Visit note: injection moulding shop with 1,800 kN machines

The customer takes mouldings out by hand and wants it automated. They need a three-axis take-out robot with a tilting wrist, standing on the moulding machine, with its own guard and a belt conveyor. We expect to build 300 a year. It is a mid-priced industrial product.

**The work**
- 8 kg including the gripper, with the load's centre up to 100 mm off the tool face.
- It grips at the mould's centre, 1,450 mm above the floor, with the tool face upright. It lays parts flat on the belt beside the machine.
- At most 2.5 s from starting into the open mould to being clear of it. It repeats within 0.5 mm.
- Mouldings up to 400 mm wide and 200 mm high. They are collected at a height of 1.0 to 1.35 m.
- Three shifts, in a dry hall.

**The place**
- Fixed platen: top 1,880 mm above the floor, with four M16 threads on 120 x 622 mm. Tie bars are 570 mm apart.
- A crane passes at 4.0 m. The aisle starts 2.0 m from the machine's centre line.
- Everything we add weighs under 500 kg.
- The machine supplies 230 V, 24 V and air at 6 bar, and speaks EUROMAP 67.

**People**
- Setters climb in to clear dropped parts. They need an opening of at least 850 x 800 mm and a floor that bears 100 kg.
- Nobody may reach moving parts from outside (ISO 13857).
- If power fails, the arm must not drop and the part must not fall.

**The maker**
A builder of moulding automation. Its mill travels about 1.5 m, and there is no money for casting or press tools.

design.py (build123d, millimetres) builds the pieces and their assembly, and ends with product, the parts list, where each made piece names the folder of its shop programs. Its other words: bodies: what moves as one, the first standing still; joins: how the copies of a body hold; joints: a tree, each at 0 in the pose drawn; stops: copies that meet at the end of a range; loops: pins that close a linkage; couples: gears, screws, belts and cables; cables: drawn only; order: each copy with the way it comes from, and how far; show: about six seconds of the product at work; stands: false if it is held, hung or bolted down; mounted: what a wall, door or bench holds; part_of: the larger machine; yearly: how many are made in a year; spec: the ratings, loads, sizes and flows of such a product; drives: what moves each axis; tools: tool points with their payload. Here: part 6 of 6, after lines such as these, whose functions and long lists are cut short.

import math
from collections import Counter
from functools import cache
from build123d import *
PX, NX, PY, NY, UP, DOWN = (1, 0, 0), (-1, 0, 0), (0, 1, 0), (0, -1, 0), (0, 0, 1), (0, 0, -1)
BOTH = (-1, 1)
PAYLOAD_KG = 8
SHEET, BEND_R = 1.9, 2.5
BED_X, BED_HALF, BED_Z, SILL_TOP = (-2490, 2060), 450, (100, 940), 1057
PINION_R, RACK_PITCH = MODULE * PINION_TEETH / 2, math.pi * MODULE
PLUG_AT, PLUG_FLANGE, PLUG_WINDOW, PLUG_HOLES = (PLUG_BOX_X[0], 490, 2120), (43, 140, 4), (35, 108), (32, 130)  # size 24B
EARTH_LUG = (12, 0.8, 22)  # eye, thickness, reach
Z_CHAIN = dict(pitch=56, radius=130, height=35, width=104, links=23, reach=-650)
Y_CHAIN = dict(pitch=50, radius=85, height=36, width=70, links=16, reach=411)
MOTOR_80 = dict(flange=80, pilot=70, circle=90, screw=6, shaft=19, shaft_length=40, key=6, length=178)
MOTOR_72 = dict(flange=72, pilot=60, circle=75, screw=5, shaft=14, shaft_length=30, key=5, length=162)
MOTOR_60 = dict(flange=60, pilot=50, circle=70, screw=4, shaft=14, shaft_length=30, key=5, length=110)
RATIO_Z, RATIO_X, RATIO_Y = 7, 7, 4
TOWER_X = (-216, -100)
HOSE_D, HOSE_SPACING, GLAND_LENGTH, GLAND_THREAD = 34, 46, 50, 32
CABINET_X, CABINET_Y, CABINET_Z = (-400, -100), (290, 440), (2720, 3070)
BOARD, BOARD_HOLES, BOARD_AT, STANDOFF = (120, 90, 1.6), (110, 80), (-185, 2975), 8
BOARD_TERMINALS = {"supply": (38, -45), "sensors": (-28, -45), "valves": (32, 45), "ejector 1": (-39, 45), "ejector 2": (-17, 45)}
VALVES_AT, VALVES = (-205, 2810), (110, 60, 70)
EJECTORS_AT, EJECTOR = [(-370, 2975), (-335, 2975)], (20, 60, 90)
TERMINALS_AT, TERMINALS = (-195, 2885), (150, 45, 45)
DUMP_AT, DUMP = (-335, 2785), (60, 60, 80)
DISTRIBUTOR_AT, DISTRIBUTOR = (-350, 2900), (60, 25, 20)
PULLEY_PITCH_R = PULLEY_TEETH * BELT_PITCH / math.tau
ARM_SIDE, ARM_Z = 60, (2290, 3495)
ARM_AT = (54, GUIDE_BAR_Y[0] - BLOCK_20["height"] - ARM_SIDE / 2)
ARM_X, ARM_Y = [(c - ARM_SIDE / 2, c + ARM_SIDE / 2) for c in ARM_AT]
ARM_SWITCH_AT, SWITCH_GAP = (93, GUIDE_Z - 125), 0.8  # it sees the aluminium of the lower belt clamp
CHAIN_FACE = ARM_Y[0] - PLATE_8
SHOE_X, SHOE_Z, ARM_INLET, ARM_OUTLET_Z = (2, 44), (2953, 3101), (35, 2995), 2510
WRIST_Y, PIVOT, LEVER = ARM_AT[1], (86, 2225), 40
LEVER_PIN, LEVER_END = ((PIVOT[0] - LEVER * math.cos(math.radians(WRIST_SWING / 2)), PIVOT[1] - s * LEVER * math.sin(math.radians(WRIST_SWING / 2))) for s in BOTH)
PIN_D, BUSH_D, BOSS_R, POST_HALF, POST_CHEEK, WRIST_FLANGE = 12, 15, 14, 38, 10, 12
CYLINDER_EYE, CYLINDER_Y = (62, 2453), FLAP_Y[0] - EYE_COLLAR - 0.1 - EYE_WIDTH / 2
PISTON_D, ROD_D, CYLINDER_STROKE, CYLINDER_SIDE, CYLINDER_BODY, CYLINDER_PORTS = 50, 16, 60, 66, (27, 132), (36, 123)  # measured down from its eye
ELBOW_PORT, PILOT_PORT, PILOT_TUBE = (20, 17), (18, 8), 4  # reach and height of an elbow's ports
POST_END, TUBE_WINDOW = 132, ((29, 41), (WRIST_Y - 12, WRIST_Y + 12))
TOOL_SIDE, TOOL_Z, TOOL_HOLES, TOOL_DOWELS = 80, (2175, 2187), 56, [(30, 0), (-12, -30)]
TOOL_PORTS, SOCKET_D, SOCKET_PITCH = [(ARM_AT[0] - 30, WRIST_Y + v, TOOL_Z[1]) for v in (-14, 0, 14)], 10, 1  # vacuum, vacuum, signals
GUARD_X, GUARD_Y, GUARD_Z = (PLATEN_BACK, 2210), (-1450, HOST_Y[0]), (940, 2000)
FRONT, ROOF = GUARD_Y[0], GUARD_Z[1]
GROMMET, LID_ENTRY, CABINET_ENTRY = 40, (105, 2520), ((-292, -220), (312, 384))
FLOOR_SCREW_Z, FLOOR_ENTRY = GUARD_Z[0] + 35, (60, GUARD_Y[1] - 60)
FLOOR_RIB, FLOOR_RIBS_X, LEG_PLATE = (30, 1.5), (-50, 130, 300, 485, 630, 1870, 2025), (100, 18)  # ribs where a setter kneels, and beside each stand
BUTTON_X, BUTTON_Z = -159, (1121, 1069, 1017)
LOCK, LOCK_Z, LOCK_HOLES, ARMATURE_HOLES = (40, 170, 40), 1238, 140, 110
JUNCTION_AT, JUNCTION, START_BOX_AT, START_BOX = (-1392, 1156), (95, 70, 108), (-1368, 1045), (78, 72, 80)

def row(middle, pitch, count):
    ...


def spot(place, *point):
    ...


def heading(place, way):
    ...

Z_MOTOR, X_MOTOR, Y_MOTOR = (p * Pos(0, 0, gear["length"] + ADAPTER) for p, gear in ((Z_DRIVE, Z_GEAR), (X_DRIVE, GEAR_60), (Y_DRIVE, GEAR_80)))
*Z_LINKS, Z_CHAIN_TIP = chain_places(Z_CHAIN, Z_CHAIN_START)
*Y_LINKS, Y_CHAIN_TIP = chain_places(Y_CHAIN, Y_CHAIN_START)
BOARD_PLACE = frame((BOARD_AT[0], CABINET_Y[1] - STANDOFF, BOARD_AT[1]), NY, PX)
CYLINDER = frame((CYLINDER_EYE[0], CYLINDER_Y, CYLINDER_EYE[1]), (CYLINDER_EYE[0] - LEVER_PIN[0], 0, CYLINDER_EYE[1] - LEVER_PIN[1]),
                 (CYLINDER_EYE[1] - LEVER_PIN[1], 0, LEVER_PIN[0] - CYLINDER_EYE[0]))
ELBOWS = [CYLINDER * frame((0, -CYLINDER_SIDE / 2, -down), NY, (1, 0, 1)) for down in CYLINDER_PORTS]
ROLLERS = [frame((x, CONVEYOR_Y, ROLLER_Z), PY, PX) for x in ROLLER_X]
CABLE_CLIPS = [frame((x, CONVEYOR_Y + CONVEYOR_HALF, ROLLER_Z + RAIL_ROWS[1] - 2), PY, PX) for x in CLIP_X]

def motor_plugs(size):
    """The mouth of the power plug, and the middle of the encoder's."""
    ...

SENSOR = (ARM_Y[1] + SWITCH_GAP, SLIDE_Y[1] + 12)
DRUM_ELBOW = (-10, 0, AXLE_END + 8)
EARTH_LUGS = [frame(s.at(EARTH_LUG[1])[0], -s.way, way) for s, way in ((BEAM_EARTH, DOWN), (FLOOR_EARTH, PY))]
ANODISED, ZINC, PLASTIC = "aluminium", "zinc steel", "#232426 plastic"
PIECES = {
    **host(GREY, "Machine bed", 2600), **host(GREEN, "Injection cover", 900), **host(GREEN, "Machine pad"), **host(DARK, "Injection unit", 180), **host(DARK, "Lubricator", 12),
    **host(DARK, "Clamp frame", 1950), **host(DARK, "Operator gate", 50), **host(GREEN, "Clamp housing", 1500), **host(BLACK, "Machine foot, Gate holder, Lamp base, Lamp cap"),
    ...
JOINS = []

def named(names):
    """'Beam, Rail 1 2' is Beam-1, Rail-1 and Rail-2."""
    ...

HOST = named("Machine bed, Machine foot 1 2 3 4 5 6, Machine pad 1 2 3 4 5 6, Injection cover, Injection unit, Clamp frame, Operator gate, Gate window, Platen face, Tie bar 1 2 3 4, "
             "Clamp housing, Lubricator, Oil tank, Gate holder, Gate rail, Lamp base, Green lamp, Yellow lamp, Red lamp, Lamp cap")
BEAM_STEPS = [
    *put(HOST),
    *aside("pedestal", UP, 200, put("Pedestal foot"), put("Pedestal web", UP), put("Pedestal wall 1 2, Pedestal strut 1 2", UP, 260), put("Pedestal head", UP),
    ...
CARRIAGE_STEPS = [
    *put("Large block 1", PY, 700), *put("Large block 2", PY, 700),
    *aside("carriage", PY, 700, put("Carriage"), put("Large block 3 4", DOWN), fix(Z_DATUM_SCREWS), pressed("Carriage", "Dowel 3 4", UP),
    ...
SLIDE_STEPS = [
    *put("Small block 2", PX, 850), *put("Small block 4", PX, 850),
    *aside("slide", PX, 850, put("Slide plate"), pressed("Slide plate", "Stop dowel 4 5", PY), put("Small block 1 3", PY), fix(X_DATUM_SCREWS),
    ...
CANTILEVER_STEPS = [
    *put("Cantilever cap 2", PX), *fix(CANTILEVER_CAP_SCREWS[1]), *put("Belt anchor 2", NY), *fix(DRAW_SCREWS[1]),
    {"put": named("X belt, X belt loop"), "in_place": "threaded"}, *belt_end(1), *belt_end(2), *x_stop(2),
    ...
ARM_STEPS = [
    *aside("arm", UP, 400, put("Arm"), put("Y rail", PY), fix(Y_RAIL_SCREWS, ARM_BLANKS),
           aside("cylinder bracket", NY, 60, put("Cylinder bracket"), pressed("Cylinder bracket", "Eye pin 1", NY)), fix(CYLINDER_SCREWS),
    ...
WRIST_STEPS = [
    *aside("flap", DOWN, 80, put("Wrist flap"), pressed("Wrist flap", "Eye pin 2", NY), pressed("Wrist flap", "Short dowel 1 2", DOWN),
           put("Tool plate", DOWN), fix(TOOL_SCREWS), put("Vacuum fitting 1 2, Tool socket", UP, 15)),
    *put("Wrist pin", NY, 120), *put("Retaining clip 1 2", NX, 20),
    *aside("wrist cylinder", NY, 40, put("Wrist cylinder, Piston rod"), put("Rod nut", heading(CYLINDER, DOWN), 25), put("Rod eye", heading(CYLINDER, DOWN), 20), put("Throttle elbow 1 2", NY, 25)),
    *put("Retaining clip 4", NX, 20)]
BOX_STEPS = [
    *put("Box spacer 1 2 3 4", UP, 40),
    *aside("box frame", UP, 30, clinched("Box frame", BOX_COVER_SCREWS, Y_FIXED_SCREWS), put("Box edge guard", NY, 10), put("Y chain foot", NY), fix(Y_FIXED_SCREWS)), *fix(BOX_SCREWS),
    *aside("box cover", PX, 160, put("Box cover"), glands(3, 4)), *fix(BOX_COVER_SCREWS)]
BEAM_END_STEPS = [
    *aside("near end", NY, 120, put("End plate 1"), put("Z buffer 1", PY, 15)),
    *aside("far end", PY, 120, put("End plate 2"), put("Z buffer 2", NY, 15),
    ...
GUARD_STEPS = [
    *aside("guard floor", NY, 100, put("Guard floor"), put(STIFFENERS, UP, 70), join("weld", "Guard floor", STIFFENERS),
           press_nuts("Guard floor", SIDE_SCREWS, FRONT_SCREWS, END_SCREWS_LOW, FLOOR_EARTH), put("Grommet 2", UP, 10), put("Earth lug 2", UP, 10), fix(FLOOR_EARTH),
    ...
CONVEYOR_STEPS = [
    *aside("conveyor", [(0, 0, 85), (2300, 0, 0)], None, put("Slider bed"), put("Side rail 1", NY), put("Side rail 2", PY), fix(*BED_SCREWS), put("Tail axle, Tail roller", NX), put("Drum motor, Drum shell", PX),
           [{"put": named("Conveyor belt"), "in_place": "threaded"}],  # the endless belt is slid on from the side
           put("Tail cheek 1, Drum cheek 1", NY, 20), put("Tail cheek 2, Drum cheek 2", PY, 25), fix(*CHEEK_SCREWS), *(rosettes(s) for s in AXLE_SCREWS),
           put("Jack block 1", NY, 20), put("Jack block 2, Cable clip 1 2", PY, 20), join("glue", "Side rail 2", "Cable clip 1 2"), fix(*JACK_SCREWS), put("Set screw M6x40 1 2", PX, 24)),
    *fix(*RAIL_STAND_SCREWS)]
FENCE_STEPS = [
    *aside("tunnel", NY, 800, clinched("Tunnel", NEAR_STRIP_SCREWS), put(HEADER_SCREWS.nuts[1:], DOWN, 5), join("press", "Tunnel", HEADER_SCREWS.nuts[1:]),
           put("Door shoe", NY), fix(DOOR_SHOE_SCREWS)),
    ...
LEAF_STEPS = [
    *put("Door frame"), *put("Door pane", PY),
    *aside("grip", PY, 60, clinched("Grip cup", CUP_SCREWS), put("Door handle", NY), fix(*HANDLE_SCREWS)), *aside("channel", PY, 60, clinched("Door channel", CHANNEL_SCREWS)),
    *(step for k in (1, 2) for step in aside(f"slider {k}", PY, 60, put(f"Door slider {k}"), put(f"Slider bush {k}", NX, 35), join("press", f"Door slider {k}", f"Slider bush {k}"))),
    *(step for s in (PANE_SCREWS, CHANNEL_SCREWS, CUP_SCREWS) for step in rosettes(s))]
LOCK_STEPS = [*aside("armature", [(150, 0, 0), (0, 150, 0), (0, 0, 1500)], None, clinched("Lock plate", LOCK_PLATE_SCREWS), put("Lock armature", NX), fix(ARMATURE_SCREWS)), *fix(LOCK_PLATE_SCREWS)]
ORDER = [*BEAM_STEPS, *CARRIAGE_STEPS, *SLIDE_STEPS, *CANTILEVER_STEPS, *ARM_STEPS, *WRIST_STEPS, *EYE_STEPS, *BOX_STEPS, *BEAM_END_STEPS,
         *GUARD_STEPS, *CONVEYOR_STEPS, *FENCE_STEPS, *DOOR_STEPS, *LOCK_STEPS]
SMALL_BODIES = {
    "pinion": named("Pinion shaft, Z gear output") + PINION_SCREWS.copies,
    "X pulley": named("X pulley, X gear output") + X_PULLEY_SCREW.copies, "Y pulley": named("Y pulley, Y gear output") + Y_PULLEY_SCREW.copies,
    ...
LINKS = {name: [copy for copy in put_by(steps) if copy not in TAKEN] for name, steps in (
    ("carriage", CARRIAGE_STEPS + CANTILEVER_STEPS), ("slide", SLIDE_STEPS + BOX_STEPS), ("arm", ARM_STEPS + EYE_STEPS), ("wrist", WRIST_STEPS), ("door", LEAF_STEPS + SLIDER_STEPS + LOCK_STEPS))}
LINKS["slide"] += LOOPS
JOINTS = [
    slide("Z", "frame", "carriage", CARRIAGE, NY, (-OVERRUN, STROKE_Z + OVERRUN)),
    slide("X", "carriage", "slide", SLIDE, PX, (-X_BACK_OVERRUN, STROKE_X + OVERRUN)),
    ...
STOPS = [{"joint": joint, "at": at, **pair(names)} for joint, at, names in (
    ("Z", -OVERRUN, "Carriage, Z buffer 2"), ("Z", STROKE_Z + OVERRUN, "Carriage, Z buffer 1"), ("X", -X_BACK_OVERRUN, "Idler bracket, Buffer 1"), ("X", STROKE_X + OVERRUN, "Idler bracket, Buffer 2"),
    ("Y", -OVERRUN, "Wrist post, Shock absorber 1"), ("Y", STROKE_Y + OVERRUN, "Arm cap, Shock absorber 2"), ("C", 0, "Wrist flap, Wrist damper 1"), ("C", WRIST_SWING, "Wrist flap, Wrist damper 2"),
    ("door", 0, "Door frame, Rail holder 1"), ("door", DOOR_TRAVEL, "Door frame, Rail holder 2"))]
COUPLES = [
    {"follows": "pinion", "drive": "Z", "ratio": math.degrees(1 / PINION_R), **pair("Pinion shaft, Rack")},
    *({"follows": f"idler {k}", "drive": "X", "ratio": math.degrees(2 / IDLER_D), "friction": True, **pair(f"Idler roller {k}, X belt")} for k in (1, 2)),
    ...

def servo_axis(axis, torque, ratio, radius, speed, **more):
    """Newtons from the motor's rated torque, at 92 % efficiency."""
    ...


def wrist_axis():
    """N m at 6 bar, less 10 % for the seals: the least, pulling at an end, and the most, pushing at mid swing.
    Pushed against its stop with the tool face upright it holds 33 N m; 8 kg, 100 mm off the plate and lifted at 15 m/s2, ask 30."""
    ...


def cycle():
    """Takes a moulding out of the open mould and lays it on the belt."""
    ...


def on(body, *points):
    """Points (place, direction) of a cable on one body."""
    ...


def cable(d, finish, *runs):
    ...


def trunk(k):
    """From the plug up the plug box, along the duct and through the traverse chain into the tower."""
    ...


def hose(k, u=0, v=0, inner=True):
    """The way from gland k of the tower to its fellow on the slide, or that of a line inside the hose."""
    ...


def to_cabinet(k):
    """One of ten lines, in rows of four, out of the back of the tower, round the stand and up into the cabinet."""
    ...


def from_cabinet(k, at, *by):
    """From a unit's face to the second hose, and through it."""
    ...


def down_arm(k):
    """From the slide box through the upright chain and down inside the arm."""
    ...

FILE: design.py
def to_cylinder(k, at, way):
    """Out of the arm's front, and over the cylinder's eye in a bow."""
    x, y = ARM_AT[0] + 6.5 * (k - 1), CYLINDER_Y - CYLINDER_SIDE / 2
    return on("arm", ((x, ARM_Y[0], ARM_OUTLET_Z), NY), ((x + 28, y - 8, CYLINDER_EYE[1] + 20), (0.3, -0.3, -1))) + on("cylinder", (at, way))


def crosswise(k, *by):
    """From the branch of elbow k, by points beside the cylinder, to the pilot port of the other elbow."""
    start, end, (reach, low) = ELBOWS[k], ELBOWS[1 - k], PILOT_PORT
    return on("cylinder", (spot(start, 0, -reach, ELBOW_PORT[1]), heading(start, NY)), *((spot(CYLINDER, *at), heading(CYLINDER, way)) for at, way in by),
              (spot(end, reach, 0, low), heading(end, NX)))


def to_tool(k):
    """Down through the wrist post's window. It lies in waves in the arm, and the wrist's swing draws on that slack."""
    (x, y, z), lane = TOOL_PORTS[k], WRIST_Y + 7 * (k - 1)
    waves = [((ARM_AT[0] + 19 * BOTH[n % 2], lane, height), DOWN) for n, height in enumerate(row(2420, -45, 5))]
    return on("arm", *waves, ((sum(TUBE_WINDOW[0]) / 2, lane, ARM_Z[0] - WRIST_FLANGE), DOWN)) + on("wrist", ((x, y, z + 18), DOWN))


def to_machine(k):
    """Along the guard's floor and down through it to the moulding machine's cabinet."""
    (u, v), (x, y) = IN_HOSE[k], FLOOR_ENTRY
    return on("frame", ((x + 8 * k - 20, y - 120, 990), PY), ((x + u, y + v, GUARD_Z[0]), DOWN), ((x + 8 * k - 20, y + 70, 890), PY), ((x + 8 * k - 20, -BED_HALF, 890), PY))


def plugged(place, size, k, way):
    """The last point of a motor's power (0) or encoder (1) cable."""
    return spot(place, *motor_plugs(size)[k]) + Vector(way) * (3 - 10 * k), way


def at_board(terminal):
    """The last two points of a cable that goes into one of the board's terminals."""
    x, y = BOARD_TERMINALS[terminal]
    side = 1 if y > 0 else -1
    return (spot(BOARD_PLACE, x, y + 10 * side, 20), PY), (spot(BOARD_PLACE, x, y - 3 * side, BOARD[2] + 3), (0, 0, -side))


RUBBER, AIR, EARTH = "black rubber", "#2a6fd0 plastic", "#9cc021 plastic"
VALVE_FACE, TERMINAL_FACE, EJECTOR_FACE, DUMP_FACE, AIR_FACE = (CABINET_Y[1] - SHEET - size[1] for size in (VALVES, TERMINALS, EJECTOR, DUMP, DISTRIBUTOR))
AIR_PORTS = [(x, AIR_FACE, DISTRIBUTOR_AT[1]) for x in row(DISTRIBUTOR_AT[0], 14, 4)]  # two ejectors, dump valve, inlet
OVER_RIBS = GUARD_Z[0] + SHEET + FLOOR_RIB[0] + 5
IN_HOSE = [(8 * math.cos(k * math.pi / 3), 8 * math.sin(k * math.pi / 3)) for k in range(6)] + [(0, 0)]

# Electrics. The breakers, the amplifiers, the 24 V supply and the safety controller stand in the moulding machine's cabinet. The robot's lines end at its plug, the guard's at that cabinet.
#   Motor rail, 3 x 230 V from three amplifiers on one DC link with a braking resistor: Z 750 W (4.7 A, 14 A peak), X 400 W (2.8 A, 8.5 A peak), Y 750 W (4.7 A, 14 A peak).
#     Each motor has a 10 mm power cable (4 x 1.5 mm2) and a 7 mm encoder cable to its amplifier; the Y power cable carries the brake's pair (24 V, 0.5 A).
#   Control rail, 24 V DC, 2 A: the 9 mm control cable goes to the terminal strip, and on to the I/O board, which has a 2 A fuse; an RS-485 pair in it reports to the control.
#     The board's six drivers (0.1 A each) switch the wrist valve's two coils and each ejector's suction and blow-off valve.
#     Each ejector has one five-core cable to its own terminal: 24 V, two coils, 0 V and its vacuum switch. The wrist's two reed switches and two gripper sensors come over the strip.
#   Stop circuit, 24 V, two channels, with the signals of EUROMAP 67 and 73. None of it passes the I/O board.
#     The stop button and the door interlock are inputs of the safety controller, like the machine's own button and gate. Either one stops clamp, ejector and injection,
#       has the amplifiers brake all axes at their peak torque (0.1 s), and after 0.3 s takes their torque off, drops the Y brake and the conveyor's contactor and vents the dump valve.
#     If the mains fail, each amplifier's relay falls back and shorts its motor through a resistor, which brakes it; the guard lock stays shut without current.
#     The 7 mm safety cable, from the plug to the terminal strip, carries the dump valve's two coils (0.06 A each) and its monitor, and both outputs of the arm switch.
#     The arm switch is the hard-wired "mould area free": the clamp moves only while it sees the raised arm, and the arm goes down only while the clamp stands.
#     The white button asks the guard lock (0.25 A) to let go, which it does at standstill; the blue one resets.
#   Conveyor, 3 x 230 V, 0.4 A: motor breaker, contactor, junction box, drum motor with its cut-out. The green button jogs it.
#   Earth: a core of each power cable goes to its motor's case. The plug box, bolted to the beam on bare metal, and the guard's floor have a wire and a screw of their own.
#   Air, 6 bar: the 10 mm line goes to the distributor. It feeds the wrist valve through the dump valve, and both ejectors at all times.
#     Their suction valves stand open without current, so neither a stop nor a power cut drops a moulding while there is air.
#     6 mm lines go on to the tool plate and the wrist cylinder. Vented, the wrist stays where it is on the check valves in its elbows, whose buttons let it down by hand.
#     Two 4 mm pilot lines run crosswise between the elbows, so the air that fills one chamber opens the check valve of the other.
CABLES = [
    *(cable(HOSE_D, PLASTIC, hose(k, inner=False)) for k in (0, 1)),
    cable(10, RUBBER, trunk(0), on("carriage", ((TOWER_X[0], LID_ENTRY[0], LID_ENTRY[1] - 6), NX), ((-335, 108, 2516), NX), plugged(Z_MOTOR, MOTOR_80, 0, UP))),
    cable(7, RUBBER, trunk(1), on("carriage", ((TOWER_X[0], LID_ENTRY[0] + 3, LID_ENTRY[1] + 8), NX), ((-262, 175, 2560), (0, 1, 0.5)), ((-330, 232, 2680), (-1, 0, 1)), plugged(Z_MOTOR, MOTOR_80, 1, NY))),
    cable(10, RUBBER, trunk(2), hose(0, -5.5, -5), on("slide", ((134, 106, 2640), DOWN), ((132, 138, 2571), PY), plugged(X_MOTOR, MOTOR_60, 0, UP))),
    cable(7, RUBBER, trunk(3), hose(0, -4.5, 6), on("slide", ((150, 118, 2690), (-0.8, 0, -1)), plugged(X_MOTOR, MOTOR_60, 1, PY))),
    cable(10, RUBBER, trunk(4), hose(0, 5.5, -5), on("slide", ((176, 122, 2670), DOWN), ((176, CHAIN_FACE, 2594), NY), ((176, 25, 2545), (0, -1, -1)), plugged(Y_MOTOR, MOTOR_72, 0, NY))),
    cable(7, RUBBER, trunk(5), hose(0, 4.5, 6), on("slide", ((165, 125, 2670), DOWN), ((165, CHAIN_FACE, 2600), NY), ((160, 10, 2530), (0, -1, -0.5)), ((160, -100, 2519), NY), plugged(Y_MOTOR, MOTOR_72, 1, PX))),
    cable(9, RUBBER, trunk(6), to_cabinet(1), on("carriage", ((-255, TERMINAL_FACE, TERMINALS_AT[1]), PY))),
    cable(10, AIR, trunk(7), to_cabinet(2), on("carriage", ((-280, 340, 2850), (-0.5, 0, 1)), (AIR_PORTS[3], PY))),
    cable(7, RUBBER, trunk(8), to_cabinet(9), on("carriage", ((-266, TERMINAL_FACE, TERMINALS_AT[1]), PY))),
    cable(5, RUBBER, on("carriage", ((-266, TERMINAL_FACE, TERMINALS_AT[1] - 12), NY), ((-290, 350, 2835), (-1, 0, -1)), ((DUMP_AT[0] + 14, DUMP_FACE, DUMP_AT[1] + 25), PY))),
    cable(6, AIR, on("carriage", (AIR_PORTS[2], NY), ((DUMP_AT[0] - 10, 340, 2850), DOWN), ((DUMP_AT[0] - 14, DUMP_FACE, DUMP_AT[1]), PY))),
    cable(6, AIR, on("carriage", ((DUMP_AT[0] + 14, DUMP_FACE, DUMP_AT[1] - 20), NY), ((-250, 305, 2790), PX), ((-170, VALVE_FACE, VALVES_AT[1] + 20), PY))),
    *(cable(6, AIR, from_cabinet(k, (-248 + 16 * k, VALVE_FACE, VALVES_AT[1] - 15)), down_arm(k), to_cylinder(k + 1, spot(ELBOWS[k], ELBOW_PORT[0], 0, ELBOW_PORT[1]), heading(ELBOWS[k], NX))) for k in (0, 1)),
    cable(PILOT_TUBE, AIR, crosswise(0)),
    cable(PILOT_TUBE, AIR, crosswise(1, ((24, -49, -141), (1, 0.2, 0)), ((40, -40, -125), (0, 0.2, 1)), ((40, -36, -34), UP), ((24, -40, -18), (-1, -0.15, 0)))),
    *(cable(6, AIR, from_cabinet(k, (x, EJECTOR_FACE, z - 25), ((x / 2 - 160, 312, 2850), (-0.3, 0, 1))), down_arm(k), to_tool(k - 2)) for k, (x, z) in zip((2, 3), EJECTORS_AT)),
    cable(5, RUBBER, from_cabinet(4, (-215, TERMINAL_FACE, TERMINALS_AT[1])), down_arm(4), to_tool(2)),
    cable(4, RUBBER, from_cabinet(5, (-227, TERMINAL_FACE, TERMINALS_AT[1])), down_arm(5), to_cylinder(0, spot(CYLINDER, 16, 2 - CYLINDER_SIDE / 2, -CYLINDER_BODY[0]), DOWN)),
    cable(4, RUBBER, from_cabinet(6, (-239, TERMINAL_FACE, TERMINALS_AT[1])),
          on("slide", ((120, 225, 2700), NX), ((4, 212, 2600), DOWN), ((4, 212, 2370), DOWN), ((55, 260, 2338), PX), ((ARM_SWITCH_AT[0], SENSOR[1], ARM_SWITCH_AT[1]), NY))),
    *(cable(5, RUBBER, on("carriage", ((x, TERMINAL_FACE, TERMINALS_AT[1]), NY), ((x, 372, 2905), UP), *at_board(name))) for x, name in ((-147, "supply"), (-200, "sensors"))),
    cable(5, RUBBER, on("carriage", ((-205, VALVE_FACE, VALVES_AT[1] + 20), NY), ((-170, 335, 2920), UP), *at_board("valves"))),
    *(cable(5, RUBBER, on("carriage", ((x, EJECTOR_FACE, z + 25), NY), ((-300, 345 - 8 * k, 3000), PX), *at_board(f"ejector {k + 1}"))) for k, (x, z) in enumerate(EJECTORS_AT)),
    *(cable(6, AIR, on("carriage", (AIR_PORTS[k], NY), ((x, 340, 2935), UP), ((x, EJECTOR_FACE, z), PY))) for k, (x, z) in enumerate(EJECTORS_AT)),
    *(cable(6, RUBBER, on("frame", ((BUTTON_X, FRONT + 40, z), PY), ((BUTTON_X - 8 * k, -1250, OVER_RIBS + 4), PY)), to_machine(k)) for k, z in enumerate((*BUTTON_Z, LOCK_Z - 40))),
    cable(4, EARTH, on("frame", ((PLUG_AT[0] + 12, PLUG_AT[1] - 10, PLUG_AT[2] - 48), PX), ((-170, 470, 2090), (1, 0, 1)), (spot(EARTH_LUGS[0], EARTH_LUG[2], 0, 3), UP))),
    cable(4, EARTH, on("frame", (spot(EARTH_LUGS[1], EARTH_LUG[2], 0, 3), PY)), to_machine(6)),
    *(cable(7, RUBBER, on("frame", ((GUARD_X[1] + 12, y - 3, z), NX), ((2080, y, OVER_RIBS), NX), ((260, y, OVER_RIBS), NX)), to_machine(k)) for k, (y, z) in zip((4, 5), (JUNCTION_AT, START_BOX_AT))),
    cable(7, RUBBER, on("frame", ((GUARD_X[1] + 12, JUNCTION_AT[0] + 4, JUNCTION_AT[1]), NX), ((2120, -1330, 1050), PY), ((2050, -900, 1050), PY), ((2040, -858, 1120), UP),
                        *((spot(p, 0, 0, 6), PX) for p in CABLE_CLIPS), ((2325, -866, 1218), PX), ((2430, -860, 1216), PX), (spot(ROLLERS[1], *DRUM_ELBOW), PX)))]

product = {
    "name": "Three-axis take-out robot with wrist, guard and conveyor for an injection moulding machine",
    "yearly": 300,
    "pieces": PIECES,
    "bodies": {"frame": HOST, **LINKS, **SMALL_BODIES},
    "joins": JOINS,
    "joints": JOINTS,
    "stops": STOPS,
    "loops": [{"between": ["piston", "wrist"], "at": [LEVER_PIN[0], CYLINDER_Y, LEVER_PIN[1]], "axis": list(PY)},
              {"between": [f"Z link {Z_CHAIN['links']}", "carriage"], "at": list(Z_CHAIN_TIP.position), "axis": list(PX)},
              {"between": [f"Y link {Y_CHAIN['links']}", "arm"], "at": list(Y_CHAIN_TIP.position), "axis": list(PY)}],
    "couples": COUPLES,
    "drives": [servo_axis("Z", 2.39, RATIO_Z, PINION_R, 1500), servo_axis("X", 1.27, RATIO_X, PULLEY_PITCH_R, 1300), servo_axis("Y", 2.39, RATIO_Y, PULLEY_PITCH_R, 3000, brake=True),
               wrist_axis(),
               {"joint": "drum", "by": named("Drum motor, Drum shell"), "rated": 8, "peak": 14, "speed": 360}],
    "tools": [{"on": "Tool plate-1", "at": [ARM_AT[0], WRIST_Y, TOOL_Z[0]], "payload_kg": PAYLOAD_KG}],
    "cables": CABLES,
    "order": ORDER,
    "show": cycle(),
    "part_of": "injection moulding machine",
    "stands": False,
    "mounted": named("Pedestal foot, Back strip"),  # the guard's floor, walls, strips and gussets are screwed to the moulding machine too
    "spec": {"grams": 390000},  # an estimate: the robot 180 kg, its guard 170 kg and the conveyor 40 kg, without the moulding machine
}
